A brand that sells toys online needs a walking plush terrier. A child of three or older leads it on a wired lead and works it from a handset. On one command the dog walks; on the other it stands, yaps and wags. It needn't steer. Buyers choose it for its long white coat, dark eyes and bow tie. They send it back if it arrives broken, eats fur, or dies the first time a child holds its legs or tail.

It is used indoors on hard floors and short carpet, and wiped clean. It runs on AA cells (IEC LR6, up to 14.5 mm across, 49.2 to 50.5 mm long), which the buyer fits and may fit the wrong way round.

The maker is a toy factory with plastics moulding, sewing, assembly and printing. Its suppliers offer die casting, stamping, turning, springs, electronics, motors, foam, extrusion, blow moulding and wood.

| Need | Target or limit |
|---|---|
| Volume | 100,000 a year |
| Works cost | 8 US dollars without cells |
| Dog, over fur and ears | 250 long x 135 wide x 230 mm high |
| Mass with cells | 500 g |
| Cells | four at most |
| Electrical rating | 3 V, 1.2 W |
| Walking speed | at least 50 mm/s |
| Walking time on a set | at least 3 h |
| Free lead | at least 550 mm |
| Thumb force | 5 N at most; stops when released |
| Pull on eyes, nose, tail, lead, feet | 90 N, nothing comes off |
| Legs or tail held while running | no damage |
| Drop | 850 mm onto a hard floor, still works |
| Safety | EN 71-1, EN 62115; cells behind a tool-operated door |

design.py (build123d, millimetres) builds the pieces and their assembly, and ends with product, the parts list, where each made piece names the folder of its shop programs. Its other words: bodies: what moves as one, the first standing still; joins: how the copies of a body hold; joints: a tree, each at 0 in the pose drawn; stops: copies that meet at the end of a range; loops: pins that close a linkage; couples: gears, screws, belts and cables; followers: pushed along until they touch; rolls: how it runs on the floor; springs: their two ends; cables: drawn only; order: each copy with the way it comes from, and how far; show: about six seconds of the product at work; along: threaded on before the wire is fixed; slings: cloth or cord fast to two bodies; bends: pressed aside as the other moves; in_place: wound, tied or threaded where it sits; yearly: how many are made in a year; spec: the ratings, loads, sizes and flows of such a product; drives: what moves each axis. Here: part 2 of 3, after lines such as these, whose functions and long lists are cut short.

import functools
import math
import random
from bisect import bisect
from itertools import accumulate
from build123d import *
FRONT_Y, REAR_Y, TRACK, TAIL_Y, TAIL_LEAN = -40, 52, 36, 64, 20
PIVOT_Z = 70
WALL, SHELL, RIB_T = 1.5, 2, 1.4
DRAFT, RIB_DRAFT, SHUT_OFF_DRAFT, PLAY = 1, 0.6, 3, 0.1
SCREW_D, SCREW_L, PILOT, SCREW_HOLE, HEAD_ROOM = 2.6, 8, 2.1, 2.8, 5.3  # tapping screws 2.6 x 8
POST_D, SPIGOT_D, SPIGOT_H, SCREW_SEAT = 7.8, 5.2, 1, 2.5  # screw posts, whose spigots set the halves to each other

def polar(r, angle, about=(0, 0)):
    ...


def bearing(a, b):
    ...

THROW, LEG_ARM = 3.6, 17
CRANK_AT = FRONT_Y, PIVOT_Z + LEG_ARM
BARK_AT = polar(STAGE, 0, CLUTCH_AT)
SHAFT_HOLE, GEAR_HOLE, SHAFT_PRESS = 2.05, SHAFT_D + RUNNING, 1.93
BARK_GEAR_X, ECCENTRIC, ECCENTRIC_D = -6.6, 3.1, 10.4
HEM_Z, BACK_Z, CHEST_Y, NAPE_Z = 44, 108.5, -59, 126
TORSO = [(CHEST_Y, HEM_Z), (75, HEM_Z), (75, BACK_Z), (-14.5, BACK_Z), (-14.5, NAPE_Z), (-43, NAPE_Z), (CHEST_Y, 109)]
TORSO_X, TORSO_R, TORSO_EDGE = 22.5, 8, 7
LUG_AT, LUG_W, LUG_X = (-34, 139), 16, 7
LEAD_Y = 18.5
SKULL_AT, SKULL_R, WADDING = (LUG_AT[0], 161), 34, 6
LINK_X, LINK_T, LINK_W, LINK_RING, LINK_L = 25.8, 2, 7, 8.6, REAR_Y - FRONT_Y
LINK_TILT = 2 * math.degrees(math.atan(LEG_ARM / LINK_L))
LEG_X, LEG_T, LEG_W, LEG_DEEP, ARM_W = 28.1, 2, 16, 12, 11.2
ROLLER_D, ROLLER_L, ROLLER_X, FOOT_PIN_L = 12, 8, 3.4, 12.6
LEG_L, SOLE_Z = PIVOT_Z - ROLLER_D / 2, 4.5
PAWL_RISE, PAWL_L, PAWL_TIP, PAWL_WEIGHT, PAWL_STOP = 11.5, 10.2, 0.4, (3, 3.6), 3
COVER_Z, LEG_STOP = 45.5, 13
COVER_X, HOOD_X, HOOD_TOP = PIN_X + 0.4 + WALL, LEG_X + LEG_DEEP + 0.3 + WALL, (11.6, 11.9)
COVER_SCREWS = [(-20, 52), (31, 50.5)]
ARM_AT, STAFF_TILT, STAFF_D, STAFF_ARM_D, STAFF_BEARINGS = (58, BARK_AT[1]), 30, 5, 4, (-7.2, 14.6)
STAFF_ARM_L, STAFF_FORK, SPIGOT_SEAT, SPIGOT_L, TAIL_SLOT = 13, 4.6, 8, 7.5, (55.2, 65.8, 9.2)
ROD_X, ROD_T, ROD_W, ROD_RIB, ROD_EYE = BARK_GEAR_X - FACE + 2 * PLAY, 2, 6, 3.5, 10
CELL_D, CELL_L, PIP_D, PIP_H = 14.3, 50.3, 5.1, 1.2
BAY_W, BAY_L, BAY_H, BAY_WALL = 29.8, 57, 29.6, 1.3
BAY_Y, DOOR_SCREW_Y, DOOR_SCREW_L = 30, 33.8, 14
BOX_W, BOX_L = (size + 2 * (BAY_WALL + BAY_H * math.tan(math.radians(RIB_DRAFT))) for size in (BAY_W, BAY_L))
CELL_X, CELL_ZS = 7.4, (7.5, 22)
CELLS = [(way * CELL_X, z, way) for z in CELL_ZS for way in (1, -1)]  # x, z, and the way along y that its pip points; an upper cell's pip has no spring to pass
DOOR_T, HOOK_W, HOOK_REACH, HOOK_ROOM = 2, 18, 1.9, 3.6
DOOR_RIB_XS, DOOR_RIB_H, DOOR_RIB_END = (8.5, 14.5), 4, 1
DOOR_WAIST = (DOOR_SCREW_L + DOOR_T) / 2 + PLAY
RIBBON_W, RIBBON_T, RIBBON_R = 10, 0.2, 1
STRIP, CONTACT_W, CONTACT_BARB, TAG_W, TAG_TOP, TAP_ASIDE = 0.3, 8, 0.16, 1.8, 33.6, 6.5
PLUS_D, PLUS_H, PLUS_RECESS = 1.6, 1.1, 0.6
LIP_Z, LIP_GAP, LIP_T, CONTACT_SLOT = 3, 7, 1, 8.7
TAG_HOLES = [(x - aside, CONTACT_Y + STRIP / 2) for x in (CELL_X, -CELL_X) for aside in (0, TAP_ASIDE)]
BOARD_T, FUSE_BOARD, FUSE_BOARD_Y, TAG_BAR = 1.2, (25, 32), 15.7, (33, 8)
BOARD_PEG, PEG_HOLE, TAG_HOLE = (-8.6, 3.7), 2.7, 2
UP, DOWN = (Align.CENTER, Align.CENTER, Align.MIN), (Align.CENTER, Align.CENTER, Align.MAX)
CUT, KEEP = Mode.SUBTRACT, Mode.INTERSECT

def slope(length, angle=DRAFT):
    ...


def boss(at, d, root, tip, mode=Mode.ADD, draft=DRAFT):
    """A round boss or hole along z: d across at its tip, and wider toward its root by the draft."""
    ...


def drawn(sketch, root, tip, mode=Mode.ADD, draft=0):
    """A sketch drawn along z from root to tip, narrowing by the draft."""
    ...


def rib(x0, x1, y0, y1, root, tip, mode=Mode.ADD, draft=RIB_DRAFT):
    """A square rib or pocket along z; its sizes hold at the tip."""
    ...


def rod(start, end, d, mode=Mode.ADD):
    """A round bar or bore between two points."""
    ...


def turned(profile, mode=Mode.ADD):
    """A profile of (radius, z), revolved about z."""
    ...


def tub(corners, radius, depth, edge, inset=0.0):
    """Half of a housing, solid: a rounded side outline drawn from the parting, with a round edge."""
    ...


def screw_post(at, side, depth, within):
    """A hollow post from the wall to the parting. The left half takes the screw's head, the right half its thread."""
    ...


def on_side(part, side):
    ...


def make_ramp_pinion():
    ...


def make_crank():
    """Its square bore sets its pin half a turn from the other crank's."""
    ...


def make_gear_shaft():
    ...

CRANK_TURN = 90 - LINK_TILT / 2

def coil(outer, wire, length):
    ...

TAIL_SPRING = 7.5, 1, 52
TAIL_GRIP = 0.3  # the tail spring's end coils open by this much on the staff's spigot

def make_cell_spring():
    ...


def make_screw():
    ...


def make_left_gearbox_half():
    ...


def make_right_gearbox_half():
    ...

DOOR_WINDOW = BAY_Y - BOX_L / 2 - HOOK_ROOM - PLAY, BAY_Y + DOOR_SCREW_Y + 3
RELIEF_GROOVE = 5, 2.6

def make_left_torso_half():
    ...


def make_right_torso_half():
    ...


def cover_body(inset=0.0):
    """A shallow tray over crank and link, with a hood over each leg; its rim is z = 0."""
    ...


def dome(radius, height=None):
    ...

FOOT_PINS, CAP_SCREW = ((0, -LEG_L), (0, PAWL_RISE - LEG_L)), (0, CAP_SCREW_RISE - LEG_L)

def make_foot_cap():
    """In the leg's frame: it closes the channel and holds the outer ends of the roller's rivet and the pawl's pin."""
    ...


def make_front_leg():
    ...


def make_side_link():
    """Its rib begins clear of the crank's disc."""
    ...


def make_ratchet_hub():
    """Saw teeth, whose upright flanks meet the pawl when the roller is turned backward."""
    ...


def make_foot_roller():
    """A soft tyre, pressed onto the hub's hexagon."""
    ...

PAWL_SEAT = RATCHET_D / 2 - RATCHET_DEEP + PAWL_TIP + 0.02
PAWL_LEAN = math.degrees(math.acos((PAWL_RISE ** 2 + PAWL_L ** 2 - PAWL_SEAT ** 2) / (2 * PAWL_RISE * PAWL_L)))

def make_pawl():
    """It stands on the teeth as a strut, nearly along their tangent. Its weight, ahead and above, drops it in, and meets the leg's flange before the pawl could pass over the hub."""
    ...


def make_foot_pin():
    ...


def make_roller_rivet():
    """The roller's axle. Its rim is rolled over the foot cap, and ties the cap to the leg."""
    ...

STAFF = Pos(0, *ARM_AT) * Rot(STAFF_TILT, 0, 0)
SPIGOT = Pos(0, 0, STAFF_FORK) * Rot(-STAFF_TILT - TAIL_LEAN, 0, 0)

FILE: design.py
def make_tail_staff():
    """About its axis, which leans forward, so that the tail on its branch swings from side to side. The tail spring is twisted onto the branch's spigot and grips it; a pin across the spigot, between the coils, holds them against a pull on the tail."""
    r, (low, high), bore = STAFF_D / 2, STAFF_BEARINGS, (TAIL_SPRING[0] + TAIL_GRIP) / 2 - TAIL_SPRING[1]
    collar = lambda z: [(r, z), (r + 1.2, z + 0.1), (r + 1.2, z + 1.3), (r, z + 1.4)]
    with BuildPart() as branch:
        turned([(0, 0), (r, 0), (r, SPIGOT_SEAT - 2.5), (bore + 0.9, SPIGOT_SEAT - 1.2), (bore + 0.9, SPIGOT_SEAT - 0.1), (bore, SPIGOT_SEAT), (bore, SPIGOT_SEAT + SPIGOT_L - 1.2), (bore - 0.6, SPIGOT_SEAT + SPIGOT_L), (0, SPIGOT_SEAT + SPIGOT_L + 0.1)])
        rod((-STAFF_D, 0, SPIGOT_SEAT + SPIGOT_L / 2), (STAFF_D, 0, SPIGOT_SEAT + SPIGOT_L / 2), SHAFT_HOLE, CUT)  # for the pin
    with BuildPart() as staff:
        turned([(0, low - SHELL - 0.4), (r, low - SHELL - 0.3), *collar(low + 2 * PLAY), *collar(high - 1.4 - 2 * PLAY), (r, high + SHELL + 0.3), (0, high + SHELL + 0.5)])
        add(SPIGOT * branch.part)
        arm = Plane((0, 0, 0), (0, 1, 0), (-1, 0, 0))
        with BuildSketch(arm):  # a shoulder keeps the rod's eye out on the pin
            Circle(r - PLAY)
        extrude(amount=-ROD_X - ROD_T - 1.4, taper=DRAFT)
        with Locations(arm):
            Cone(STAFF_ARM_D / 2 + PLAY, STAFF_ARM_D / 2 - PLAY, STAFF_ARM_L, align=UP)
        chamfer(staff.faces().sort_by(Axis.X)[0].edges(), 0.8)
    return staff.part


# ---------------------------------------------------------------- battery box
def polarity(row, face, floor):
    """A plus and a minus sunk beside each cell of this row."""
    for x, z, way in CELLS:
        for end, half in ((way, (2.5, 0.5)), (way, (0.5, 2.5)), (-way, (2.5, 0.5))) * (z == CELL_ZS[row]):
            rib(x - half[0], x + half[0], end * 20 - half[1], end * 20 + half[1], face, floor, CUT, 0)


def make_battery_box():
    """Its mouth is z = 0, level with the belly."""
    w, l, ledge, front = BAY_W / 2, BAY_L / 2, SHELL + 0.3, -BOX_L / 2 - HOOK_ROOM
    lip, bore = l + slope(BAY_H - LIP_Z, RIB_DRAFT) - STRIP - PLUS_H - PLUS_RECESS, DOOR_WAIST - DOOR_T + PLAY
    with BuildPart() as box:
        with BuildSketch():
            RectangleRounded(BOX_W, BOX_L, 1.5)
        extrude(amount=BAY_H + BAY_WALL, taper=RIB_DRAFT)
        for way in (-1, 1):  # the door's hook stands between these
            rib(way * (HOOK_W / 2 + 0.5), way * 14, front - 2.2, -l - 1, ledge, ledge + WALL)
            rib(way * (HOOK_W / 2 + 1), way * (HOOK_W / 2 + 1 + RIB_T), front + PLAY, -l - 1, ledge, 0)
        rib(-8, 8, l + 1, DOOR_SCREW_Y + 4.3, ledge, ledge + WALL)
        boss((0, DOOR_SCREW_Y), SPIGOT_D, ledge, DOOR_SCREW_L - DOOR_T + 1, draft=RIB_DRAFT)
        rib(-BAY_WALL / 2, BAY_WALL / 2, l + 1, DOOR_SCREW_Y, ledge, DOOR_SCREW_L - DOOR_T)  # ties the boss to the wall
        boss((0, DOOR_SCREW_Y), SPIGOT_D + 0.2, ledge, 0)
        boss((0, DOOR_SCREW_Y), PILOT, 0, DOOR_SCREW_L, CUT, 0)
        boss((0, DOOR_SCREW_Y), SCREW_HOLE + PLAY, 0, bore, CUT)  # the captive screw's thread stands in here when it is undone
        rib(-w, w, -l, l, 0, BAY_H, CUT)
        # An upper and a lower contact slide into each channel. The lips stand proud of their studs: a cell's pip passes between them, its flat end does not.
        for x, way, end in ((x, way, end) for x in (-CELL_X, CELL_X) for way in (-1, 1) for end in (-1, 1) if end > 0 or x * way > 0):
            back = x + way * (CONTACT_SLOT / 2 + 0.9)
            rib(x + way * CONTACT_SLOT / 2, back, end * lip, end * (l + 0.6), BAY_H, LIP_Z)
            rib(x + way * LIP_GAP / 2, back, end * lip, end * (lip + LIP_T), BAY_H, LIP_Z)
        for x, _ in TAG_HOLES:
            rib(x - TAG_W / 2 - PLAY, x + TAG_W / 2 + PLAY, l - 1, l, BAY_H, BAY_H + BAY_WALL, CUT, 0)
        polarity(1, BAY_H, BAY_H + 0.3)
        boss(BOARD_PEG, PEG_HOLE - 3 * PLAY, BAY_H + BAY_WALL, BAY_H + BAY_WALL + 2 * BOARD_T)
    return box.part


def make_battery_door():
    front, ledge = -BOX_L / 2 - HOOK_ROOM, SHELL + 0.2
    with BuildPart() as door:
        with BuildSketch():
            with Locations((0, (front + DOOR_SCREW_Y + 3) / 2)):
                RectangleRounded(BOX_W, DOOR_SCREW_Y + 3 - front, 2)
        extrude(amount=-DOOR_T, taper=RIB_DRAFT)
        with BuildSketch(Plane.XY.offset(-DOOR_T)):  # ribs keep it from bowing out of its hook
            with Locations([(way * x, (front + DOOR_SCREW_Y + 3) / 2) for x in DOOR_RIB_XS for way in (-1, 1)]):
                SlotOverall(DOOR_SCREW_Y + 3 - front - 2 * DOOR_RIB_END, WALL, rotation=90)
        extrude(amount=-DOOR_RIB_H, taper=RIB_DRAFT)
        fillet(door.edges().group_by(Axis.Z)[0], 0.5)
        with BuildSketch(Plane.YZ):
            Polygon((front, 0), (front + WALL, 0), (front + WALL - slope(ledge + 1.3), ledge + 1.3), (front - HOOK_REACH, ledge + 1.3), (front - HOOK_REACH, ledge), (front - slope(ledge, RIB_DRAFT), ledge), align=None)
        extrude(amount=HOOK_W / 2, both=True)
        boss((0, DOOR_SCREW_Y), PILOT + PLAY, 0, -DOOR_T, CUT, 0)
        polarity(0, 0, -0.3)
        for k in range(4):  # finger grip
            rib(-7, 7, 12 + 3 * k, 13 + 3 * k, -DOOR_T, -DOOR_T - 0.4, draft=20)
    return door.part


def make_cell():
    r, can = CELL_D / 2, CELL_L - PIP_H
    with BuildPart() as cell:
        turned([(0, 0), (r - 0.4, 0), (r, 0.5), (r, can - 0.5), (r - 0.4, can), (PIP_D / 2, can), (PIP_D / 2, CELL_L), (0, CELL_L)])
    return cell.part


def bent_strip(start, steps, width, thick):
    """A bent strip, drawn on the plane of y and z: steps of (straight, bend angle, inner radius) along its underside."""
    with BuildPart() as strip:
        with BuildSketch(Plane.YZ):
            with BuildLine():
                ends = []
                for lift in (0, thick):
                    at, way = (start[0], start[1] + lift), 0
                    ends.append([at])
                    for straight, angle, inner in steps:
                        if straight:
                            Line(at, at := polar(straight, way, at))
                        if angle:
                            r = inner + (thick - lift if angle > 0 else lift)
                            arc = JernArc(at, polar(1, way), r, angle)
                            at, way = tuple(arc @ 1)[:2], way + angle
                    ends[-1].append(at)
                for pair in zip(*ends):
                    Line(*pair)
            make_face()
        extrude(amount=width / 2, both=True)
    return strip.part


# The pull ribbon lies behind the cells; one end is glued to the side wall, and the other is tucked under the door.
RIBBON_TURN = BAY_W / 2 - RIBBON_R - RIBBON_T, 90 - RIB_DRAFT, RIBBON_R
RIBBON_STEPS = [RIBBON_TURN, (BAY_H - 3, 0, 0)], [RIBBON_TURN, (BAY_H - 2 * (RIBBON_R + RIBBON_T), 90 + RIB_DRAFT, RIBBON_R), (26, 0, 0)]


def make_pull_ribbon():
    with BuildPart() as ribbon:
        for turn, steps in zip((180, 0), RIBBON_STEPS):
            add(Rot(0, 0, turn) * bent_strip((0, 0), steps, RIBBON_W, RIBBON_T))
    return ribbon.part


def strip_edge(x, low, high):
    """One edge of a contact, upward, with a barb that bites into the box."""
    bite = slope(BAY_H - high, RIB_DRAFT)
    return [(x, low), (x, high - 4), (x + CONTACT_BARB + bite, high - 4), (x, high - 2), (x, high)]


def twinned(half):
    return [*half, *((-x, y) for x, y in half[::-1])]


# Battery contacts in the flat: outline, and the middle of each cell that a stud or a spring on it meets
PLATE_TOP, TAP_TOP, TAP_BAR = BAY_H - PLAY, CELL_ZS[0] + 4.5, LIP_Z - 0.3
TAG = twinned([(TAG_W / 2, TAG_TOP - 0.8), (TAG_W / 4, TAG_TOP)])
UPPER_EDGE, LOWER_EDGE = (CELL_ZS[1] - 4.5, PLATE_TOP), (TAP_BAR, TAP_TOP)
# Each row is a pair of cells in series: a bridge at the front, and two contacts with tags at the rear. What lies under the channels' ends stops a lower contact at its depth.
CONTACTS = {
    "bridge": (twinned(strip_edge(CELL_X + CONTACT_W / 2, *UPPER_EDGE)), [(x, CELL_ZS[1]) for x in (-CELL_X, CELL_X)]),
    "lower bridge": (twinned([(CELL_X + CONTACT_W / 2 + WALL, PLAY), (CELL_X + CONTACT_W / 2 + WALL, TAP_BAR), *strip_edge(CELL_X + CONTACT_W / 2, *LOWER_EDGE)]), [(x, CELL_ZS[0]) for x in (-CELL_X, CELL_X)]),
    "end": (twinned([*strip_edge(CONTACT_W / 2, *UPPER_EDGE), (TAG_W / 2, PLATE_TOP), *TAG[:2]]), [(0, CELL_ZS[1])]),
    "tap": ([(CONTACT_W / 2, PLAY), *twinned(strip_edge(CONTACT_W / 2, *LOWER_EDGE))[1:], (TAG_W / 2 - TAP_ASIDE, TAP_BAR), *((x - TAP_ASIDE, y) for x, y in TAG), (-TAG_W / 2 - TAP_ASIDE, PLAY)], [(0, CELL_ZS[0])]),
}


def contact(kind):
    """A cell's pip bears on an embossed stud; at its minus end the stud centres a coil spring."""
    outline, cells = CONTACTS[kind]
    with BuildPart() as plate:
        with BuildSketch():
            Polygon(*outline, align=None)
        extrude(amount=STRIP)
        for at in cells:
            boss(at, PLUS_D, STRIP, STRIP + PLUS_H, draft=45)
            boss(at, PLUS_D, 0, PLUS_H, CUT, 45)
    return plate.part


def make_bridge_contact():
    return contact("bridge")


def make_lower_bridge_contact():
    return contact("lower bridge")


def make_end_contact():
    return contact("end")


def make_tap_contact():
    return contact("tap")


def make_fuse_board():
    """In the battery box's x and y. The four tags of the contacts are soldered into it."""
    with BuildPart() as board:
        with BuildSketch() as outline:
            with Locations((0, FUSE_BOARD_Y)):
                Rectangle(*FUSE_BOARD)
            with Locations((0, FUSE_BOARD_Y + (FUSE_BOARD[1] - TAG_BAR[1]) / 2)):
                Rectangle(*TAG_BAR)
            fillet(outline.vertices(), 1)
            with Locations(TAG_HOLES):
                Circle(TAG_HOLE / 2, mode=CUT)
            with Locations(BOARD_PEG):
                Circle(PEG_HOLE / 2, mode=CUT)
        extrude(amount=BOARD_T)
    return board.part


# ---------------------------------------------------------------- handset
# Its x runs toward the lead, and z = 0 is the seam of its shells.
POD_L, POD_W, POD_R = 60, 30, 13
POD_TOP, POD_BOTTOM, POD_EDGE, SEAM = 10, 8.5, 7, 0.3
POD_AT, POD_TURN = (75.5, -85.5), 59
RECESS_L, RECESS_W, RECESS_DEEP, RECESS_BLEND = 42, 16.4, 1.5, 0.5
SLIDER_L, SLIDER_W, SLIDER_H, SLIDE = 33.6, 16, 5, 4
GRIP_PITCH, GRIP_L, GRIP_D = 7, 10, 1.4
POD_SCREWS = [(-22, 0), (21, -6.4), (21, 6.4)]
LOOP_D, LOOP_HOLE, LOOP_DROOP = 4, 5.6, 5.3
LOOP_X, LOOP_L, LOOP_W, LOOP_GAP = -49, 76, 60, 30
LOOP_END = LOOP_X + polar(LOOP_L / 2, LOOP_GAP)[0], polar(LOOP_W / 2, LOOP_GAP)[1]
LOOP_OUT = bearing((0, 0), (-polar(LOOP_L, LOOP_GAP)[1], polar(LOOP_W, LOOP_GAP)[0]))
RELIEF_NECK, RELIEF_FLANGE, LEAD_D = (6.6, 2.8), (8.8, 1.5), 2.4
RELIEF_HEAD = 8.4, 2
CARRIER, CARRIER_Z, STEM_W, STEM_SOCKET, SPRING_SEAT_X = (12, 8.6, 4.6), 2.2, 5.4, 3, 16
SWITCH_BOARD, SWITCH_BOARD_Z, WIPER_W, WIPER_T, WIPER_ANGLE = (33, 15), -4.7, 4.6, 0.15, 38
LEAD_PADS = [(14.4 - 2.7 * k, 4.7) for k in range(3)]
SLIDER_SPRING = 4.2, 0.4, SPRING_SEAT_X - CARRIER[0] / 2
SLIDER_SPRING_Z, RECESS_Z = CARRIER_Z + 2.2, POD_TOP - RECESS_DEEP


def pod(height, inset=0.0):
    with BuildPart() as body:
        with BuildSketch():
            RectangleRounded(POD_L - 2 * inset, POD_W - 2 * inset, POD_R - inset)
        extrude(amount=height - inset, taper=2 * DRAFT)
        fillet(body.faces().sort_by(Axis.Z)[-1].edges(), POD_EDGE - inset)
    return body.part


def oval(length, width, at=(0, 0)):
    with BuildSketch() as plan:
        with Locations(at):
            SlotOverall(length, width)
    return plan.sketch


def loop_point(reach, way, side=1):
    """A point on the axis of the loop's end, so far outside the wall."""
    x, y = polar(reach, LOOP_OUT, LOOP_END)
    return x, way * y, side * slope(1, LOOP_DROOP) * (x - LOOP_END[0])


def handset_shell(side):
    """The top or the bottom shell, open toward z = 0."""
    height = POD_TOP if side > 0 else POD_BOTTOM
    inside = pod(height, WALL / 2)
    with BuildPart() as shell:
        add(pod(height))
        chamfer(shell.faces().sort_by(Axis.Z)[0].edges(), SEAM)
        add(pod(height, WALL), mode=CUT)
        for way in (-1, 1):  # saddles that grip the loop, webbed to the wall
            with BuildSketch(mode=Mode.PRIVATE) as saddle:
                for reach, width, mode in ((-5.7, LOOP_HOLE + 0.2 + 2 * RIB_T, Mode.ADD), (RIB_T - 5.7, LOOP_HOLE + 0.2, CUT)):
                    with Locations(Location(loop_point(reach, way)[:2], way * LOOP_OUT)):
                        Rectangle(12, width, align=(Align.MIN, Align.CENTER), mode=mode)
            add(drawn(saddle.sketch, height, 0, Mode.PRIVATE, RIB_DRAFT) & inside)
            rod(loop_point(-7, way, side), loop_point(-3, way, side), LOOP_D, CUT)
            rod(loop_point(-4, way, 0), loop_point(4, way, 0), LOOP_HOLE, CUT)
        add(rib(POD_L / 2 - RELIEF_GROOVE[1] + 2 * PLAY, POD_L / 2, -5, 5, height, 0, Mode.PRIVATE) & inside)  # bears the strain relief's head
        rod((POD_L / 2 - 3, 0, 0), (POD_L / 2 + 1, 0, 0), RELIEF_GROOVE[0], CUT)
        board_top = SWITCH_BOARD_Z + BOARD_T
        if side > 0:
            add(drawn(oval(RECESS_L + 2 * WALL, RECESS_W + 2 * WALL), POD_TOP, RECESS_Z - WALL, Mode.PRIVATE, DRAFT) & inside)
            for at in POD_SCREWS:
                add(boss(at, SPIGOT_D + slope(2 * SPIGOT_H), POD_TOP, 0, Mode.PRIVATE) & inside)
                boss(at, SPIGOT_D, 0, -SPIGOT_H)
                boss(at, PILOT - PLAY, -SPIGOT_H, SCREW_L - SCREW_SEAT + 1, CUT, RIB_DRAFT)
            drawn(oval(RECESS_L + 0.6, RECESS_W + 0.6), POD_TOP, RECESS_Z, CUT, 10)
            fillet(shell.edges(Select.NEW).filter_by_position(Axis.Z, RECESS_Z + 0.5, POD_TOP + 1), RECESS_BLEND)
            drawn(oval(STEM_W + 2.6 + 2 * SLIDE + 2 * PLAY, STEM_W + 0.4), RECESS_Z, RECESS_Z - WALL, CUT)
            for way in (-1, 1):  # spring seats, and posts that keep the board down
                rib(way * SPRING_SEAT_X, way * (SPRING_SEAT_X + 1), -3.4, 3.4, RECESS_Z - WALL, CARRIER_Z - 0.4)
                for y in (-1, 1):
                    rib(way * (SPRING_SEAT_X - 2.5), way * (SPRING_SEAT_X + 0.5), y * 2.3, y * 3.3, RECESS_Z - WALL, CARRIER_Z - 0.4)
                    boss((way * 6, y * (SWITCH_BOARD[1] / 2 - 1.2)), 1.8, RECESS_Z - WALL, board_top + PLAY)
        else:
            for at in POD_SCREWS:
                screw_post(at, 1, POD_BOTTOM, inside)
            for way in (-1, 1):  # the board's bed
                add(rib(way * 5.5, way * 6.5, -POD_W / 2, POD_W / 2, POD_BOTTOM, 2.5, Mode.PRIVATE) & inside)
                add(rib(way * (SWITCH_BOARD[0] / 2 - 2), way * (SWITCH_BOARD[0] / 2 + 2.4), -0.5, 0.5, POD_BOTTOM, 2.5, Mode.PRIVATE) & inside)
            rib(*(way * (size / 2 + PLAY) for size in SWITCH_BOARD for way in (-1, 1)), 0, -SWITCH_BOARD_Z, CUT, 3)
    return on_side(shell.part, side)


def make_handset_top():
    return handset_shell(1)


def make_handset_bottom():
    return handset_shell(-1)


def make_slider():
    """Its rim rides on the floor of the recess, at z = 0."""
    stem = CARRIER_Z + CARRIER[2] - RECESS_Z
    with BuildPart() as slider:
        drawn(oval(SLIDER_L, SLIDER_W), 0, SLIDER_H, draft=3)
        fillet(slider.faces().sort_by(Axis.Z)[-1].edges(), 2.8)
        with BuildPart(mode=CUT) as room:
            drawn(oval(SLIDER_L - 2 * WALL, SLIDER_W - 2 * WALL), 0, SLIDER_H - WALL, draft=3)
            fillet(room.faces().sort_by(Axis.Z)[-1].edges(), 2.8 - WALL)
        for x in (-GRIP_PITCH / 2, GRIP_PITCH / 2):
            with BuildSketch(Plane((x, 0, SLIDER_H))):
                SlotOverall(GRIP_L, GRIP_D, rotation=90)
                Rectangle(GRIP_D, GRIP_L, align=(Align.MIN, Align.CENTER), mode=KEEP)
            revolve(axis=Axis((x, 0, SLIDER_H), (0, 1, 0)))
        drawn(oval(STEM_W + 2.8, STEM_W + 0.2), SLIDER_H - WALL, stem - STEM_SOCKET, draft=DRAFT)
        boss((0, 0), PILOT, stem - STEM_SOCKET, SLIDER_H - WALL, CUT, 0)
    return slider.part


def make_wiper_carrier():
    length, width, high = CARRIER
    with BuildPart() as carrier:
        for tip in (0, high):
            rib(-length / 2, length / 2, -width / 2, width / 2, SLIDER_SPRING_Z - CARRIER_Z, tip, draft=DRAFT)
        for way in (-1, 1):
            with Locations(Plane((way * length / 2, 0, SLIDER_SPRING_Z - CARRIER_Z), z_dir=(way, 0, 0))):
                Cone(1.6, 1.3, 2, align=UP)
            rib(-3, 3, way * (WIPER_W / 2 + PLAY), way * (WIPER_W / 2 + 1.3), 0, -0.8)
        drawn(oval(STEM_W + 2.8, STEM_W + 0.2), high, high - STEM_SOCKET, CUT, DRAFT)
        boss((0, 0), SCREW_HOLE, 0, high, CUT, 0)
    return carrier.part


WIPER_FLAT, WIPER_R = 3, 0.8
WIPER_LEG = (CARRIER_Z - SWITCH_BOARD_Z - BOARD_T - WIPER_T - (2 * WIPER_R + WIPER_T) * (1 - polar(1, WIPER_ANGLE)[0])) / polar(1, WIPER_ANGLE)[1]
WIPER_TIP = WIPER_FLAT + (2 * WIPER_R + WIPER_T) * polar(1, WIPER_ANGLE)[1] + polar(WIPER_LEG, WIPER_ANGLE)[0]
WIPER_STEPS = [(WIPER_FLAT, WIPER_ANGLE, WIPER_R), (WIPER_LEG, -WIPER_ANGLE - 25, WIPER_R), (1, 0, 0)]


def make_wiper():
    with BuildPart() as wiper:
        add(bent_strip((0, 0), WIPER_STEPS, WIPER_W, WIPER_T))
        mirror(about=Plane.XZ)
        boss((0, 0), SCREW_HOLE, 0, WIPER_T, CUT, 0)
    return wiper.part


def make_slider_spring():
    return coil(*SLIDER_SPRING)


def make_switch_board():
    with BuildPart() as board:
        with BuildSketch():
            RectangleRounded(*SWITCH_BOARD, 1)
        extrude(amount=BOARD_T)
    return board.part


def make_wrist_loop():
    """Flat, about the line through the two holes; a knob on each end lies behind its saddle."""
    at = lambda reach, way: (loop_point(reach, way)[0] - LOOP_END[0], loop_point(reach, way)[1], 0)
    with BuildPart() as loop:
        with BuildLine() as path:
            end = Line(at(-6, 1), at(0, 1))
            EllipticalCenterArc((LOOP_X - LOOP_END[0], 0), LOOP_L / 2, LOOP_W / 2, LOOP_GAP, arc_size=180 - LOOP_GAP)
        with BuildSketch(Plane(end @ 0, (0, 0, 1), end % 0)):
            Circle(LOOP_D / 2)
        sweep(path=path.line)
        with Locations(Plane(at(-5.9, 1), z_dir=-(end % 0))):
            Cone(LOOP_D / 2 + 1, LOOP_D / 2 + 0.4, 1.5, align=UP)
        mirror(about=Plane.XZ)
    return loop.part


def make_strain_relief():
    """It is moulded onto the lead; z = 0 is the outer face of the wall that it sits in."""
    neck, flange, waist, head = RELIEF_NECK, RELIEF_FLANGE, RELIEF_GROOVE, RELIEF_HEAD
    with BuildPart() as relief:
        boss((0, 0), flange[0], neck[1], neck[1] + flange[1], draft=0)
        fillet(relief.edges().filter_by(GeomType.CIRCLE), 0.6)
        boss((0, 0), neck[0], neck[1], 0, draft=0)
        boss((0, 0), waist[0], 0, -waist[1], draft=0)
        boss((0, 0), head[0], -waist[1], -waist[1] - head[1], draft=0)
        boss((0, 0), LEAD_D, -waist[1] - head[1], neck[1] + flange[1], CUT, 0)
    return relief.part


# ---------------------------------------------------------------- plush
# A plush form is a blend of rounded pads (x, y, z and three half sizes); a pad off the middle has a twin on the other side.
CLOTH = 0.45
LOCK_W, LOCK_H, TUFT_H = 5, 4.5, 6
FURROW, RIDGE = 65, 110  # the sharpest folds that the backing takes
NECK_Y, NECK_Z, NECK_R, NECK_TILT, NECK_TOP = -36, 113, 29.5, 20, 128
BAND_W, THROAT_R, RUMP_Z, BOW_AT = 8, 30.6, 117, (0, -69.2, 93)
SHOULDER_X, SHOULDER_Z = 36.5, 99
CUFF_Z, CUFF_W, CUFF_L, CUFF_SQUARE, ANKLE_Z = HEM_Z + 1, 9, 15.5, 6, 41.5
FOOT_HEM, TOE_RISE = 3.5, LEG_STOP - 2  # the hem that is glued round a foot, and the slope of a paw's underside
TAIL_Z, TAIL_R, PATCH_D = 111, 10, 17
BODY_PADS = [(0, -36, 68, 32, 30, 42), (0, 8, 80, 37, 52, 37), (0, 56, 84, 33, 33, 34), (0, NECK_Y, 118, 25, 25, 40),
             (32.5, -39.5, 50, 18.5, 26.5, 48), (32, 51.5, 50, 19, 28, 50), (0, 12, 50, 27, 68, 18), (12, 66, 102, 17, 19, 16), (13, -49, 87, 15, 14, 12), (12, 68, 50, 14, 11, 14), (14, 22, 100, 12, 36, 11),
             (22, -39, 87, 16, 18, 12), (20, 4, 60, 13, 44, 20)]
HEAD_PADS = [(0, -31, 161, 43, 47, 43), (24, -50, 134, 25, 30, 23), (0, -88, 148, 16, 19, 14), (26, -85, 137, 21, 17, 17), (0, -77, 116, 24, 20, 11),
             (0, NECK_Y, 112, 32, 32, 44), (20, -19, 181, 21, 26, 19), (28, -56, 159, 17, 17, 21), (27, -78, 119, 15, 15, 12)]
FRONT_PADS = [(0, -1, 30, 15, 17, 40), (0, -19, 14.5, 17, 28, 8.5)]
REAR_PADS = [(0, 0, 28, 15, 18, 40), (0, -4, 11, 16, 20, 10)]
TAIL_PADS = [(0, 8, 15, 18, 22, 22), (0, 17, 43, 16, 18, 21)]
EAR_PADS = [(0, 0, 0, 5, 12, 16), (0, 0, 14, 4.5, 8, 14)]
NECK = Plane(Location((0, NECK_Y, NECK_Z), (NECK_TILT, 0, 0)))


def facing(at, turn, rise):
    """A plane on the dog's head: its normal is turned to the left of straight ahead, and raised."""
    t, r = math.radians(turn), math.radians(rise)
    return Plane(at, (math.cos(t), math.sin(t), 0), (math.sin(t) * math.cos(r), -math.cos(t) * math.cos(r), math.sin(r)))


EYES = [facing((s * 18, -79, 166), s * 24, 14) for s in (1, -1)]
NOSE = facing((0, -107, 155), 0, 15)
MOUTH = facing((0, -92, 129), 0, -30)
EARS = [facing((s * 40, -23, 185), s * 104, 46) for s in (1, -1)]
ZERO, ALONG_Y, ALONG_Z = (0, 0, 0), (0, 1, 0), (0, 0, 1)


def plus(p, q, k=1.0):
    return p[0] + q[0] * k, p[1] + q[1] * k, p[2] + q[2] * k


def dot(p, q):
    return p[0] * q[0] + p[1] * q[1] + p[2] * q[2]


def mix(p, q, k):
    return plus(p, plus(q, p, -1), k)


def unit(p):
    return plus(ZERO, p, 1 / math.hypot(*p, 1e-12))


def normal(a, b, c):
    p, q = plus(b, a, -1), plus(c, a, -1)
    return unit((p[1] * q[2] - p[2] * q[1], p[2] * q[0] - p[0] * q[2], p[0] * q[1] - p[1] * q[0]))


def outside(pads, p, blend=2.5):
    """How far a point lies outside the blended pads."""
    total = 0
    for x, y, z, a, b, c in pads:
        for centre in {x, -x}:
            u, v, w = (p[0] - centre) / a, (p[1] - y) / b, (p[2] - z) / c
            reach = math.hypot(u, v, w)
            total += math.exp((1 - reach) * reach / math.hypot(u / a, v / b, w / c, 1e-9) / blend)
    return -blend * math.log(total)


def along(points, shares):
    """The points at these shares of a polyline's length."""
    run = [0, *accumulate(map(math.dist, points, points[1:]))]
    spots = [(min(bisect(run, share * run[-1]), len(run) - 1), share * run[-1]) for share in shares]
    return [mix(points[i - 1], points[i], (s - run[i - 1]) / (run[i] - run[i - 1] + 1e-12)) for i, s in spots]


def strand(pads, start, end, side, angle):
    """One line of a form, the way its pile runs: round the axis from start to end, from a tip or rim to a tip or rim."""
    length, out = math.dist(start, end), plus((math.sin(angle), 0, 0), side, math.cos(angle))
    spot = lambda r, h: plus(mix(start, end, h / length), out, r)
    r, h = 1.0, 0.0
    tip = outside(pads, spot(r, h)) > 0
    while abs(d := outside(pads, spot(r, h))) > 0.01:
        r, h = (r, h + 0.7 * d) if tip else (r - 0.7 * d, h)
    line = [(r, h, 0)]
    while h < length and r >= 1:
        d = outside(pads, spot(r, h))
        gr, gh = (outside(pads, spot(r + 0.01, h)) - d) * 100, (outside(pads, spot(r, h + 0.01)) - d) * 100
        g = math.hypot(gr, gh)
        r, h = r - (1.5 * gh + d * gr / g) / g, h + (1.5 * gr - d * gh / g) / g
        line.append((r, h, 0))
    a, b = line[-2:]
    line[-1] = mix(a, b, (length - a[1]) / (h - a[1]) if h >= length else (1 - a[0]) / (r - a[0]))
    return [spot(r, h) for r, h, _ in line]


def strands(pads, start, end, side=ALONG_Y):
    return [strand(pads, start, end, side, math.pi * k / 60) for k in range(61)]


def rings(lines, rows, width, luck):
    """Rings of (strand number, point) from seam to seam; every other ring is staggered, and the points stray a little."""
    out, last = [], len(lines) - 1
    for i in range(rows + 1):
        levels = list(zip(*(along(line, [min(max(i + stray, 0), rows) / rows for stray in (0, -0.2, 0.2)]) for line in lines)))
        flow = [unit(plus(b, a, -1)) for a, b in zip(*levels[1:])]
        run = [0, *accumulate(math.dist(a, plus(b, f, dot(plus(a, b, -1), f))) for a, b, f in zip(levels[0], levels[0][1:], flow))]
        count, ring = round(run[-1] / width), [(0, (0, *levels[0][0][1:]))]
        for k in range(1, count + i % 2):
            s = (k + luck.uniform(-0.2, 0.2) - i % 2 / 2) / count * run[-1] if count > 1 else 0
            j, level = bisect(run, s), luck.choice(levels if 0 < i < rows else levels[:1])
            share = (s - run[j - 1]) / (run[j] - run[j - 1])
            ring.append((j - 1 + share, mix(level[j - 1], level[j], share)))
        out.append([*ring, (last, (0, *levels[0][-1][1:]))] if count > 1 else ring[:1])
    return out


def hem(y, z, a, b, count, square=2):
    """An even ring where a skin is sewn or glued to another piece: an oval, or squarer."""
    ways = [polar(1, 180 * k / count) for k in range(count + 1)]
    spots = [(round(a * s / reach, 9), y + b * c / reach) for c, s in ways for reach in [(abs(c) ** square + abs(s) ** square) ** (1 / square)]]
    return [(60 * k / count, (x, y, z(y) if callable(z) else z)) for k, (x, y) in enumerate(spots)]

def seat(plane, radius, fade=8):
    """A trimmed patch that sinks to this plane, for an eye, the nose or an ear: how far outside it a point lies, and its place on the plane."""
    o, n = tuple(plane.origin), tuple(plane.z_dir)

    def pull(p):
        high = dot(plus(p, o, -1), n)
        on = plus(p, n, -high)
        return (max(math.dist(on, o), abs(high)) - radius) / fade, on
    return pull


def over_neck(p):
    return dot(plus(p, (0, NECK_Y, NECK_Z), -1), (0, -math.sin(math.radians(NECK_TILT)), math.cos(math.radians(NECK_TILT))))


def throat(p):
    r = math.hypot(p[0], p[1] - NECK_Y)
    return (over_neck(p) - 2) / 5, mix((0, NECK_Y, p[2]), p, min(1, THROAT_R / r))


def stitched(hoops):
    """The facets between rings: those that point down from a ring, and those that point up, by their base."""
    places, lower, upper, first = [k for ring in hoops for k, _ in ring], [], {}, 0
    for a, b in zip(hoops, hoops[1:]):
        i, j, last_i, last_j = first, first + len(a), first + len(a) - 1, first + len(a) + len(b) - 1
        while i < last_i or j < last_j:
            if j == last_j or i < last_i and places[i] + places[i + 1] < places[j] + places[j + 1]:
                lower.append((i, i + 1, j))
                i += 1
            else:
                upper[j, j + 1] = i
                j += 1
        first += len(a)
    return lower, upper


def pelt(hoops, height, tuft, luck, bare=(0, -1), seats=(), trims=()):
    """The left half of a plush skin, as points and facets. A pointed lock rises from each diamond between the rings, and here and there a tuft."""
    (lower, upper), base, pile, fast = stitched(hoops), [], [], set()
    for ring in hoops:
        for _, p in ring:
            long, seam = float(all(ring is not hoops[k] for k in bare)), p[0] == 0
            fast |= set() if long else {len(base)}
            for pull in (*seats, *trims):
                far, on = pull(p)
                if (far := max(far, 0)) < 1:
                    p, long = mix(on, p, far * far * (3 - 2 * far)), long * far
            base.append((0, *p[1:]) if seam else p)
            pile.append(long)
    for pull in seats:
        for k in {k for f in lower + [(*pair, root) for pair, root in upper.items()] for k in f if any(pull(mix(base[f[i - 1]], base[f[i]], t / 5))[0] < 0 for i in range(3) for t in range(5))} - fast:
            base[k], pile[k] = pull(base[k])[1] if base[k][0] else (0, *pull(base[k])[1][1:]), 0
            fast.add(k)
    inner, facets, flat = list(base), [], {}
    for left, right, low in lower:
        up = normal(base[left], base[right], base[low])
        inner[low] = plus(base[low], (up[0] * (base[low][0] != 0), *up[1:]), tuft * pile[low] * luck.random() ** 3)
    for left, right, low in lower:
        long = min(pile[left], pile[right], pile[low] + 0.6)
        if long < 0.15:
            facets.append((left, right, low))
            continue
        tip, up, root = len(inner), normal(inner[left], inner[right], inner[low]), upper.pop((left, right), None)
        flat[tip] = left, right, low
        inner.append(plus(mix(mix(inner[left], inner[right], 0.5), inner[low], luck.uniform(0.4, 0.8)), up, height * luck.uniform(0.3, 1.2) * long))
        facets += [(right, low, tip), (low, left, tip), *([(left, right, tip)] if root is None else [(left, root, tip), (root, right, tip)])]
    facets += [(right, left, root) for (left, right), root in upper.items()]
    brush(inner, facets, base, flat, fast)
    return inner, facets


def brush(points, facets, base, flat, fast):
    """Lays the locks down, then the tufts, and at last eases the backing, until the cloth can follow every ridge and furrow."""
    owner = {(f[k - 1], f[k]): f for f in facets for k in range(3)}
    every = [(f, owner.get((b, a), f), a, b) for (a, b), f in owner.items() if (a < b if (b, a) in owner else points[a][0] == points[b][0] == 0)]
    folds, floor, around = every, min(p[2] for p in base), {}
    for a, b in owner:
        around.setdefault(a, []).append(b)
    for stroke in range(160):
        sharp = set()
        for f, g, a, b in folds:
            twin = lambda p: (-p[0], *p[1:]) if f is g else p
            up, other = normal(*(points[k] for k in f)), twin(normal(*(points[k] for k in g)))
            hollow = dot(up, plus(twin(points[sum(g) - a - b]), points[a], -1)) > 0
            if dot(up, other) < math.cos(math.radians(FURROW if hollow else RIDGE)):
                sharp |= {k for k in f + g if k in flat or stroke > 20} - fast
        sharp |= {k for k in flat if points[k][0] < 0.6 or points[k][2] < floor + 0.6}
        for k in sorted(sharp):
            rest = mix(mix(points[flat[k][0]], points[flat[k][1]], 0.5), points[flat[k][2]], 0.1) if k in flat else base[k]
            if stroke > 60:
                middle = plus(ZERO, functools.reduce(plus, (points[i] for i in around[k])), 1 / len(around[k]))
                rest = (middle[0] * (points[k][0] != 0), *middle[1:])
            points[k] = mix(points[k], rest, 0.07)
        folds = [fold for fold in every if not sharp.isdisjoint(fold[0] + fold[1])] if stroke != 20 else every


def backed(inner, facets):
    """The skin with the points on the outside of its cloth."""
    sides = {(f[k - 1], f[k]) for f in facets for k in range(3)}
    rim = {k for a, b in sides if (b, a) not in sides and inner[a][0] + inner[b][0] > 0 for k in (a, b)}
    near, outer = [[] for _ in inner], []
    for facet in facets:
        for k in facet:
            near[k].append(normal(*(inner[i] for i in facet)))
    for k, faces in enumerate(near):
        free = lambda v: (v[0] * (inner[k][0] != 0), v[1], v[2] * (k not in rim))
        lift = plus(ZERO, unit(free(functools.reduce(plus, faces))), 0.95 * CLOTH)
        for n in faces * 10:
            lift = plus(lift, free(n), (min(max(dot(lift, n), 0.75 * CLOTH), CLOTH) - dot(lift, n)) / 2)
            lift = plus(ZERO, lift, min(1, 1.1 * CLOTH / math.hypot(*lift)))
        outer.append(plus(inner[k], lift))
    return inner, outer, facets


def both_sides(skin):
    """A half skin and its mirror image, as one."""
    inner, outer, facets = skin
    twin = [k if p[0] == 0 else k + len(inner) for k, p in enumerate(inner)]
    return *([*points, *((-x, y, z) for x, y, z in points)] for points in (inner, outer)), [*facets, *((twin[c], twin[b], twin[a]) for a, b, c in facets)]


def faceted(points, facets):
    return Solid(Shell([Face(Wire.make_polygon([points[k] for k in facet])) for facet in facets]))


def plush(skin):
    """The cloth between the inside and the outside of a skin."""
    inner, outer, facets = skin
    n, sides = len(inner), {(f[k - 1], f[k]) for f in facets for k in range(3)}
    rim = [half for a, b in sorted(sides) if (b, a) not in sides for half in ((b, a, a + n), (b, a + n, b + n))]
    return faceted(outer + inner, [*facets, *((c + n, b + n, a + n) for a, b, c in facets), *rim])


def under_band(y):
    return NECK_Z + (y - NECK_Y) * math.tan(math.radians(NECK_TILT)) - (BAND_W + 1) / math.cos(math.radians(NECK_TILT))


def behind_bow(p):
    return (math.hypot(p[0] / 2, p[2] - BOW_AT[2] + 3, max(p[1] + 56, 0) * 3) - 16) / 8, p if over_neck(p) > -BAND_W - 1.1 else (p[0], max(p[1], BOW_AT[1] + 5.5), p[2])


def over_bow(p):
    return (math.hypot(max(p[0] - 32, 0), p[1] - BOW_AT[1], max(p[2] - BOW_AT[2] - 15, 0) * 2) - 9) / 6, (p[0], p[1], max(p[2], BOW_AT[2] + 13) if p[0] > 12 and p[1] < -60 else p[2])


@functools.cache
def body_pelt():
    luck, collar = random.Random(2), [hem(NECK_Y, z, NECK_R, NECK_R, 24) for z in (NECK_TOP, under_band)]
    shoulders = hem(NECK_Y, lambda y: min(under_band(y) - 1.2, SHOULDER_Z + 0.8 * max(y - NECK_Y - 10, 0)), SHOULDER_X, NECK_R + 1.5, 20)
    lines = [[p for p in line if over_neck(p) < -BAND_W - 2 or math.hypot(p[0], p[1] - NECK_Y) > NECK_R + 3] for line in strands(BODY_PADS, (0, NECK_Y, NECK_TOP), (0, 4, HEM_Z))]
    rump = lambda p: (math.hypot(p[0], p[1] - TAIL_Y - 5, max(RUMP_Z - 12 - p[2], 0) * 3) / 8 - 3, (*p[:2], min(p[2], RUMP_Z)))
    return backed(*pelt([*collar, shoulders, *rings(lines, 8, LOCK_W, luck)[1:]], LOCK_H, TUFT_H, luck, (0, 1, 2, -1), trims=(rump, behind_bow)))


def above_neck(points, facets):
    """What lies above the neck's plane, in that plane's frame."""
    points = [(x, y, z * (abs(z) > 1.5)) for x, y, z in (NECK.to_local_coords(Vector(p)) for p in points)]
    kept, out = {}, []
    for facet in facets:
        corners = []
        for a, b in zip(facet, facet[1:] + facet[:1]):
            corners += [points[a]] * (points[a][2] >= 0)
            if points[a][2] * points[b][2] < 0:
                p, q = sorted((points[a], points[b]))
                corners.append((*mix(p, q, p[2] / (p[2] - q[2]))[:2], 0))
        if any(p[2] > 0 for p in corners):
            corners = [kept.setdefault(p, len(kept)) for p in corners]
            out += [(corners[0], b, c) for b, c in zip(corners[1:], corners[2:])]
    return list(kept), out


@functools.cache
def head_pelt():
    luck, seats = random.Random(3), (seat(EYES[0], 5), seat(NOSE, 4, 5), seat(MOUTH, 5, 6), seat(EARS[0], 9))
    snout = [[(k, tuple(NOSE.from_local_coords((x, y)))) for k, (x, y, _) in ring] for ring in ([(0, ZERO)], hem(0, 0, PATCH_D / 2 + 0.5, PATCH_D / 2 + 0.5, 6))]
    lines = [[p for p in line if math.dist(p, NOSE.origin) > PATCH_D / 2 + 0.5] for line in strands(HEAD_PADS, (0, -115, 155), (0, 60, 130), ALONG_Z)]
    return backed(*above_neck(*pelt([*snout, *rings(lines, 16, LOCK_W, luck)[1:]], LOCK_H, TUFT_H, luck, (0, 1, -1), seats, (throat, over_bow))))


@functools.cache
def leg_pelt(front):
    """Its cuff is sewn into the belly panel, with room for the leg to swing, and its hem is glued round the foot. The paw's underside rises, to clear the floor at both ends of the stride."""
    luck, cuff = random.Random(3), [hem(0, z, CUFF_W, CUFF_L, 8, CUFF_SQUARE) for z in (CUFF_Z, ANKLE_Z + 1)]
    foot = [hem(0, z, TRACK - LEG_X, LEG_W / 2, 8, 200) for z in (SOLE_Z + FOOT_HEM, SOLE_Z)]
    under = lambda p: max(SOLE_Z + 1, 2.5 + slope(p[1], TOE_RISE))
    paw = lambda p: ((p[2] - under(p)) / 7, (*p[:2], max(p[2], under(p))) if p[2] > SOLE_Z else p)
    hoops = rings(strands(FRONT_PADS if front else REAR_PADS, (0, 0, ANKLE_Z), (0, 0, SOLE_Z + 2)), 5 + 2 * front, LOCK_W, luck)
    return both_sides(backed(*pelt([*cuff, *hoops, *foot], LOCK_H, TUFT_H / 2, luck, (0, 1, -2, -1), trims=(paw,))))


@functools.cache
def tail_pelt():
    luck, neck = random.Random(4), [hem(0, z, TAIL_R, TAIL_R, 10) for z in (RUMP_Z - TAIL_Z + 1, 0)]
    return both_sides(backed(*pelt([*rings(strands(TAIL_PADS, (0, 20, 70), (0, 6, 10)), 5, LOCK_W, luck), *neck], LOCK_H, TUFT_H, luck, (0, -2, -1))))


@functools.cache
def ear_pelt():
    luck = random.Random(5)
    return both_sides(backed(*pelt(rings(strands(EAR_PADS, (0, 0, 34), ZERO), 6, 3.5, luck), 0.5, 0, luck)))


STEM_D, TAIL_HOLE, LEAD_HOLE = 4, 2 * TAIL_R + 0.75, 4
BODY_HOLES = [((0, y, NAPE_Z), (0, 0, -1), d, 22) for y, d in ((TAIL_Y, TAIL_HOLE), (LEAD_Y, LEAD_HOLE))]
HEAD_HOLES = [(tuple(NECK.to_local_coords(p.origin + p.z_dir * 2)), tuple(NECK.to_local_coords(NECK.origin - p.z_dir)), STEM_D + PLAY, 4) for p in (EYES[0], NOSE)]


@functools.cache
def punched(head):
    with BuildPart() as panel:
        add(plush(head_pelt() if head else body_pelt()))
        for at, way, d, depth in HEAD_HOLES if head else BODY_HOLES:
            rod(at, plus(at, way, depth), d, CUT)
    return panel.part


def make_left_body_coat():
    return punched(False)


def make_right_body_coat():
    return mirror(punched(False), Plane.YZ)


def make_left_head_skin():
    return punched(True)


def make_right_head_skin():
    return mirror(punched(True), Plane.YZ)


def sewn(skin):
    with BuildPart() as sleeve:
        add(plush(skin))
    return sleeve.part


def make_front_sleeve():
    return sewn(leg_pelt(True))


def make_rear_sleeve():
    return sewn(leg_pelt(False))


def make_tail_sleeve():
    return sewn(tail_pelt())


def make_ear():
    return sewn(ear_pelt())


def make_belly_panel():
    edge = [(x, y) for x, y, z in body_pelt()[1] if abs(z - HEM_Z) < 1e-6][::-1]
    with BuildPart() as belly:
        with BuildSketch():
            Polygon(*edge, *((-x, y) for x, y in edge[-2:0:-1]), align=None)
            with Locations([(way * TRACK, y) for way in (-1, 1) for y in (FRONT_Y, REAR_Y)]):
                RectangleRounded(2 * (CUFF_W + CLOTH) - PLAY, 2 * (CUFF_L + CLOTH), CUFF_W - 3.5, mode=CUT)
            with Locations((0, sum(DOOR_WINDOW) / 2 + 1)):
                RectangleRounded(BOX_W + 1, DOOR_WINDOW[1] - DOOR_WINDOW[0] + 3, 2, mode=CUT)
        extrude(amount=CLOTH)
    return belly.part


LABEL = 30, 16, 0.3


def make_nose_patch():
    """It is sewn behind the seam of the face, so that the nose's washer bears on whole cloth"""
    with BuildPart() as patch:
        with BuildSketch():
            Circle(PATCH_D / 2)
            Circle((STEM_D + PLAY) / 2, mode=CUT)
        extrude(amount=CLOTH)
    return patch.part


def make_care_label():
    with BuildPart() as label:
        with BuildSketch():
            RectangleRounded(*LABEL[:2], 1)
        extrude(amount=LABEL[2])
    return label.part


def make_head_wadding():
    with BuildPart() as wadding:
        add(dome(SKULL_R + WADDING))
        add(dome(SKULL_R), mode=CUT)
        Cone(0, 2 * SKULL_R, 2 * SKULL_R, rotation=(90, 0, 0), align=UP, mode=CUT)  # open round the neck
    return wadding.part


# The tail's filling, along its spring: radius and height
TAIL_FILLING, TAIL_FILLING_AT = [(8.2, 0), (12.5, 14), (11.5, 34), (6.5, 50)], 19


def make_tail_filling():
    with BuildPart() as pad:
        turned([(0, 0), *TAIL_FILLING, (0, TAIL_FILLING[-1][1])])
        boss((0, 0), TAIL_SPRING[0] + PLAY / 2, 0, TAIL_SPRING[2] - TAIL_FILLING_AT + PLAY / 4, CUT, RIB_DRAFT)
    return pad.part


MUZZLE, MUZZLE_AT, MUZZLE_R, MUZZLE_L = facing((0, *SKULL_AT), 0, -18).location, 44, 15, 20


def make_muzzle_filling():
    """About the middle of the head core"""
    with BuildPart() as pad:
        add(Pos(0, 0, MUZZLE_AT) * dome(MUZZLE_R, MUZZLE_L))
        boss((0, 0), 2 * MUZZLE_R - 4, MUZZLE_AT, SKULL_R, draft=math.degrees(math.atan(2 / (MUZZLE_AT - SKULL_R))))
        Sphere(SKULL_R + WADDING, mode=CUT)
    return pad.part


def fibre(pads, middles, count, gap=2.5):
    def edge(y, z, angle):
        reach = next(r / 2 for r in range(400) if outside(pads, (*polar(r / 2, angle, (0, y)), z)) > -gap)
        return *polar(reach, angle, (0, y)), z
    points = [edge(y, z, 90 + 360 * k / count) for y, z in middles for k in range(count)]
    quads = [(first + k, first + (k + 1) % count) for first in range(0, len(points) - count, count) for k in range(count)]
    return faceted(points, [range(count)[::-1], range(len(points) - count, len(points)), *(half for a, b in quads for half in ((a, b, b + count), (a, b + count, a + count)))])


def make_body_filling():
    left = [Plane.YZ.location * tub(TORSO, TORSO_R, TORSO_X, TORSO_EDGE), Plane.YZ.offset(TORSO_X).location * cover_body()]
    chassis = [*left, *(mirror(part, Plane.YZ) for part in left)]
    with BuildPart() as filling:
        add(fibre(BODY_PADS, [(8, z) for z in (HEM_Z + 3, 60, 72, 84, 94)], 60))
        for part in chassis:
            add(part, mode=CUT)
        for at in COVER_SCREWS:
            rod((-COVER_X - 2.5, *at), (COVER_X + 2.5, *at), POST_D, CUT)
    return filling.solids().sort_by(SortBy.VOLUME)[-1]


def make_head_filling():
    """It fills brow, cheeks and chin, with room for the neck, the washers and the mouth"""
    with BuildPart() as filling:
        add(fibre(HEAD_PADS, [(-68, 116), (-60, 125), (-60, 136), (-60, 146), (-60, 155), (-50, 164), (-35, 178)], 36, 3))
        with Locations((0, *SKULL_AT)):
            Sphere(SKULL_R + WADDING, mode=CUT)
        add(MUZZLE * make_muzzle_filling(), mode=CUT)
        rod((0, NECK_Y, NECK_Z), (0, NECK_Y, LUG_AT[1]), 2 * THROAT_R + 2, CUT)
        for plane, d, deep in (*((eye, 2 * WASHER_D, 9) for eye in EYES), (NOSE, 2 * PATCH_D, 9), (MOUTH, 2 * TONGUE[0], 1)):
            with Locations(plane.offset(-deep)):
                Cylinder(d / 2, 30, align=UP, mode=CUT)
    return filling.solids().sort_by(SortBy.VOLUME)[-1]


def leg_filling(pads):
    """It leaves the top of the sleeve slack, for the leg's swing"""
    with BuildPart() as filling:
        add(fibre(pads, [(0, z) for z in (12, 17, 24, 33)], 24))
        Box(2 * (TRACK - LEG_X), LEG_W, PIVOT_Z, align=UP, mode=CUT)
    return filling.part


def make_front_paw_filling():
    return leg_filling(FRONT_PADS)


def make_rear_paw_filling():
    return leg_filling(REAR_PADS)


# ---------------------------------------------------------------- face and bow tie
EYE_D, EYE_H, EYE_RISE = 14.4, 5, 1.4
WASHER_D, WASHER_T, WASHER_H, FINGER_T, BARB = 10.4, 1.2, 3.8, 0.7, 0.4
NOSE_W, NOSE_H, NOSE_OUT, NOSTRIL_D, NOSTRIL_AT = 15.6, 11, 9, 3, (3, 0.4)
NOSE_LOBE, NOSE_LOBE_AT = (8, 10, 8.2), (1.3, -3)
TONGUE, TONGUE_ROOT, TONGUE_SEAM = (18, 12, 1), 13, 4
EYE_NECK, NOSE_NECK = CLOTH + WASHER_H, 2 * CLOTH + WASHER_H


def barbed_stem(root, length):
    """It goes through the cloth, and its washer snaps over the barb"""
    r, neck = STEM_D / 2, -length
    turned([(0, neck - 3.4), (r - 0.4, neck - 3.4), (r + BARB, neck - 0.5), (r + BARB, neck - 0.1), (r, neck), (r, 0), (r + BARB, 0), (r + BARB + slope(root), root), (0, root)])
    boss((0, 0), 1.2, neck - 3.4, root - 1, CUT)


def make_eye():
    with BuildPart() as eye:
        with BuildSketch(Plane.XZ):
            with BuildLine():
                cap = TangentArc((0, EYE_RISE + EYE_H), (EYE_D / 2, EYE_RISE), tangent=(1, 0))
                Polyline(cap @ 1, (EYE_D / 2 - EYE_RISE, 0), (0, 0), cap @ 0)
            make_face()
        revolve()
        boss((0, 0), EYE_D / 2, 0, EYE_H - WALL, CUT, 15)  # cored from behind
        barbed_stem(EYE_H - 1, EYE_NECK)
    return eye.part


def egg(width, height, out):
    """Half an ellipsoid on z = 0."""
    return scale(dome(1), (width / 2, height / 2, out), mode=Mode.PRIVATE)


def make_nose():
    with BuildPart() as nose:
        add(egg(NOSE_W, NOSE_H, NOSE_OUT))
        for way in (-1, 1):  # two lobes, with a cleft between them
            add(Pos(way * NOSE_LOBE_AT[0], NOSE_LOBE_AT[1]) * egg(*NOSE_LOBE))
        add(Pos(0, -1.2) * egg(NOSE_W - 5.6, NOSE_H - 1.4, NOSE_OUT - 3.2), mode=CUT)
        with Locations([(way * NOSTRIL_AT[0], NOSTRIL_AT[1], NOSE_OUT - 0.3) for way in (-1, 1)]):
            Sphere(NOSTRIL_D / 2, mode=CUT)
        barbed_stem(NOSE_OUT - 3, NOSE_NECK)
    return nose.part


WASHER_CONE = [(WASHER_D / 2 - 1.7, 0), (STEM_D / 2 + PLAY / 4, 0.4 - WASHER_H)]


def make_safety_washer():
    """Its rim lies on the cloth at z = 0; four steep fingers spring over the barb, and then stand against it as struts"""
    (root, _), (tip, low) = WASHER_CONE
    with BuildPart() as washer:
        turned([*WASHER_CONE, (tip, -WASHER_H), (tip + FINGER_T, -WASHER_H), (root + FINGER_T - 0.3, -WASHER_T), (WASHER_D / 2, -WASHER_T), (WASHER_D / 2, 0)])
        for x, y in ((root + 0.3, 0.4), (0.4, root + 0.3)):
            rib(-x, x, -y, y, -WASHER_H, 0, CUT)
    return washer.part


def make_tongue():
    width, length, thick = TONGUE
    with BuildPart() as tongue:
        with BuildSketch():
            with BuildLine():
                tip = CenterArc((0, length - width / 2), width / 2, 0, 180)
                Polyline(tip @ 1, (-TONGUE_ROOT / 2, 0), (TONGUE_ROOT / 2, 0), tip @ 0)
            make_face()
        extrude(amount=thick)
        add(Rot(0, 0, 180) * bent_strip((0, 0), [(0, 90, thick), (TONGUE_SEAM, 0, 0)], TONGUE_ROOT, thick))  # folded under, to be sewn
    return tongue.part


# One wing of the bow: x, lower and upper edge, half its thickness, the depth of its pleats
BOW = [(0, -3.6, 3.6, 2.3, 0), (3, -3.6, 3.6, 2.3, 0), (6, -4.6, 4.2, 2.6, 0.6), (11, -9.5, 7, 3.5, 1.8), (17, -15, 9.5, 4.1, 2.6),
       (23, -17.5, 11, 4.2, 2.6), (28, -13.5, 11.5, 3.9, 2.2), (32, -7.5, 10, 2.9, 1.3), (35, -3.5, 7, 1.2, 0)]
WRAP_W = 6


def bow_body(inset=0.0, past=0):
    """A satin tube, gathered at the middle; z points away from the chest."""
    rows = BOW + [(BOW[-1][0] + past, *BOW[-1][1:])] * bool(past)
    with BuildPart() as body:
        for x, low, high, half, pleat in [(-x, *rest) for x, *rest in rows[:0:-1]] + rows:
            with BuildSketch(Plane.YZ.offset(x)):
                with BuildLine():
                    ring = [polar(1, angle) for angle in range(0, 360, 15)]
                    folds = lambda c: sum(deep * math.exp(-((c - at) / 0.17) ** 2) for at, deep in ((-0.26, 1), (0.5, 0.6)))
                    points = [((low + high) / 2 + ((high - low) / 2 - inset * 1.15) * c, (half - inset) * s - pleat * folds(c) * (s > 0)) for c, s in ring]
                    add(Edge.make_spline(points, periodic=True, parameters=list(range(len(ring) + 1))))
                make_face()
        loft()
    return body.part


def make_bow():
    with BuildPart() as bow:
        add(bow_body())
        add(bow_body(CLOTH), mode=CUT)
    return bow.part


def make_bow_wrap():
    _, _, high, half, _ = BOW[0]
    with BuildPart() as wrap:
        with BuildSketch(Plane.YZ):
            Ellipse(high + CLOTH, half + CLOTH)
            Ellipse(high, half, mode=CUT)
        extrude(amount=WRAP_W / 2, both=True)
    return wrap.part


BAND_R = NECK_R + CLOTH - PLAY / 2


def make_neckband():
    """It slants round the upright neck, between z = 0 and its width below."""
    with BuildPart() as band:
        Cylinder(BAND_R + CLOTH, 2 * NECK_R, rotation=(-NECK_TILT, 0, 0))
        Cylinder(BAND_R, 2 * NECK_R, rotation=(-NECK_TILT, 0, 0), mode=CUT)
        Box(3 * NECK_R, 3 * NECK_R, BAND_W, align=DOWN, mode=KEEP)
    return band.part


# ---------------------------------------------------------------- the pose
SIDES = 1, -1  # left, right
LEGS = [(y, side) for y in (FRONT_Y, REAR_Y) for side in SIDES]
LEG_NAMES = "left front", "right front", "left rear", "right rear"
HANDSET = Pos(*POD_AT, POD_BOTTOM) * Rot(0, 0, POD_TURN)
BAY = Pos(0, BAY_Y, HEM_Z)
ECCENTRIC_AT = polar(ECCENTRIC, 90, BARK_AT)


def across(x, at=(0, 0), turn=0, side=1):
    """A place on an axis along x; the piece's z points to that side."""
    return Plane.YZ.location * Pos(*at, x) * Rot(0, 0, turn) * Rot(90 - 90 * side, 0, 0)


def lengthways(x, y, z, way=1):
    return Pos(x, y, z) * Rot(-90 * way, 0, 0)


def crank_pin(side):
    return polar(THROW * side, CRANK_TURN, CRANK_AT)


def rear_post(side):
    pivot = REAR_Y, PIVOT_Z
    span = math.dist(pivot, crank_pin(side))
    return polar(LEG_ARM, bearing(pivot, crank_pin(side)) + math.degrees(math.acos((span ** 2 + LEG_ARM ** 2 - LINK_L ** 2) / (2 * span * LEG_ARM))), pivot)


def swung(y, side):
    """A leg's pivot, turned as its crank pin or side link holds it."""
    turn = bearing((y, PIVOT_Z), crank_pin(side)) - 90 if y == FRONT_Y else bearing((y, PIVOT_Z), rear_post(side)) + 90 + LINK_TILT
    return Pos(0, y, PIVOT_Z) * Rot(turn, 0, 0)


def in_foot(y, side, at, turn):
    """Rollers and pawls lie the same way round in all four feet."""
    return swung(y, side) * across(side * (LEG_X + ROLLER_X + ROLLER_L / 2) - ROLLER_L / 2, at, turn)


ROLLER_TURN = bearing(FOOT_PINS[0], polar(PAWL_L, -90 - PAWL_LEAN, FOOT_PINS[1])) + math.degrees((PAWL_TIP + PLAY / 2) / PAWL_SEAT)
ROLLERS, PAWLS = ([in_foot(y, side, at, turn) for y, side in LEGS] for at, turn in zip(FOOT_PINS, (ROLLER_TURN, -90 - PAWL_LEAN)))
LEG_PLACES = [swung(y, side) * across(side * LEG_X, turn=90 - 90 * side, side=side) for y, side in LEGS]
SLEEVE_PLACES = [swung(y, side) * Pos(side * TRACK, 0, -PIVOT_Z) for y, side in LEGS]
TAIL = STAFF * SPIGOT * Pos(0, 0, SPIGOT_SEAT)
TAIL_PIN = TAIL * Pos(0, 0, SPIGOT_L / 2) * Rot(0, 90, 0)  # a fifth foot pin, across the spigot


def spot(place, x=0, y=0, z=0):
    return [round(v, 3) for v in (place * Pos(x, y, z)).position]


def way_of(place, x=0, y=0, z=0):
    return [round(v, 5) for v in (place * Pos(x, y, z)).position - place.position]


if __name__ == "__main__":
    shaft, crank, ramp_pinion, link, front_leg = make_gear_shaft(), make_crank(), make_ramp_pinion(), make_side_link(), make_front_leg()
    screw, hub, foot_pin, roller, pawl, cell = make_screw(), make_ratchet_hub(), make_foot_pin(), make_foot_roller(), make_pawl(), make_cell()
    tap_contact, end_contact, relief, slider_spring = make_tap_contact(), make_end_contact(), make_strain_relief(), make_slider_spring()
    front_sleeve, rear_sleeve, ear, wadding = make_front_sleeve(), make_rear_sleeve(), make_ear(), make_head_wadding()
    eye, washer, foot_cap, cell_spring = make_eye(), make_safety_washer(), make_foot_cap(), make_cell_spring()
    front_paw, rear_paw, rivet = make_front_paw_filling(), make_rear_paw_filling(), make_roller_rivet()
    assembly = Compound(children=[
        across(0) * make_right_torso_half(),  # Right torso half-1
        across(0) * make_left_torso_half(),  # Left torso half-1
        across(0) * make_right_gearbox_half(),  # Right gearbox half-1
        across(0) * make_left_gearbox_half(),  # Left gearbox half-1
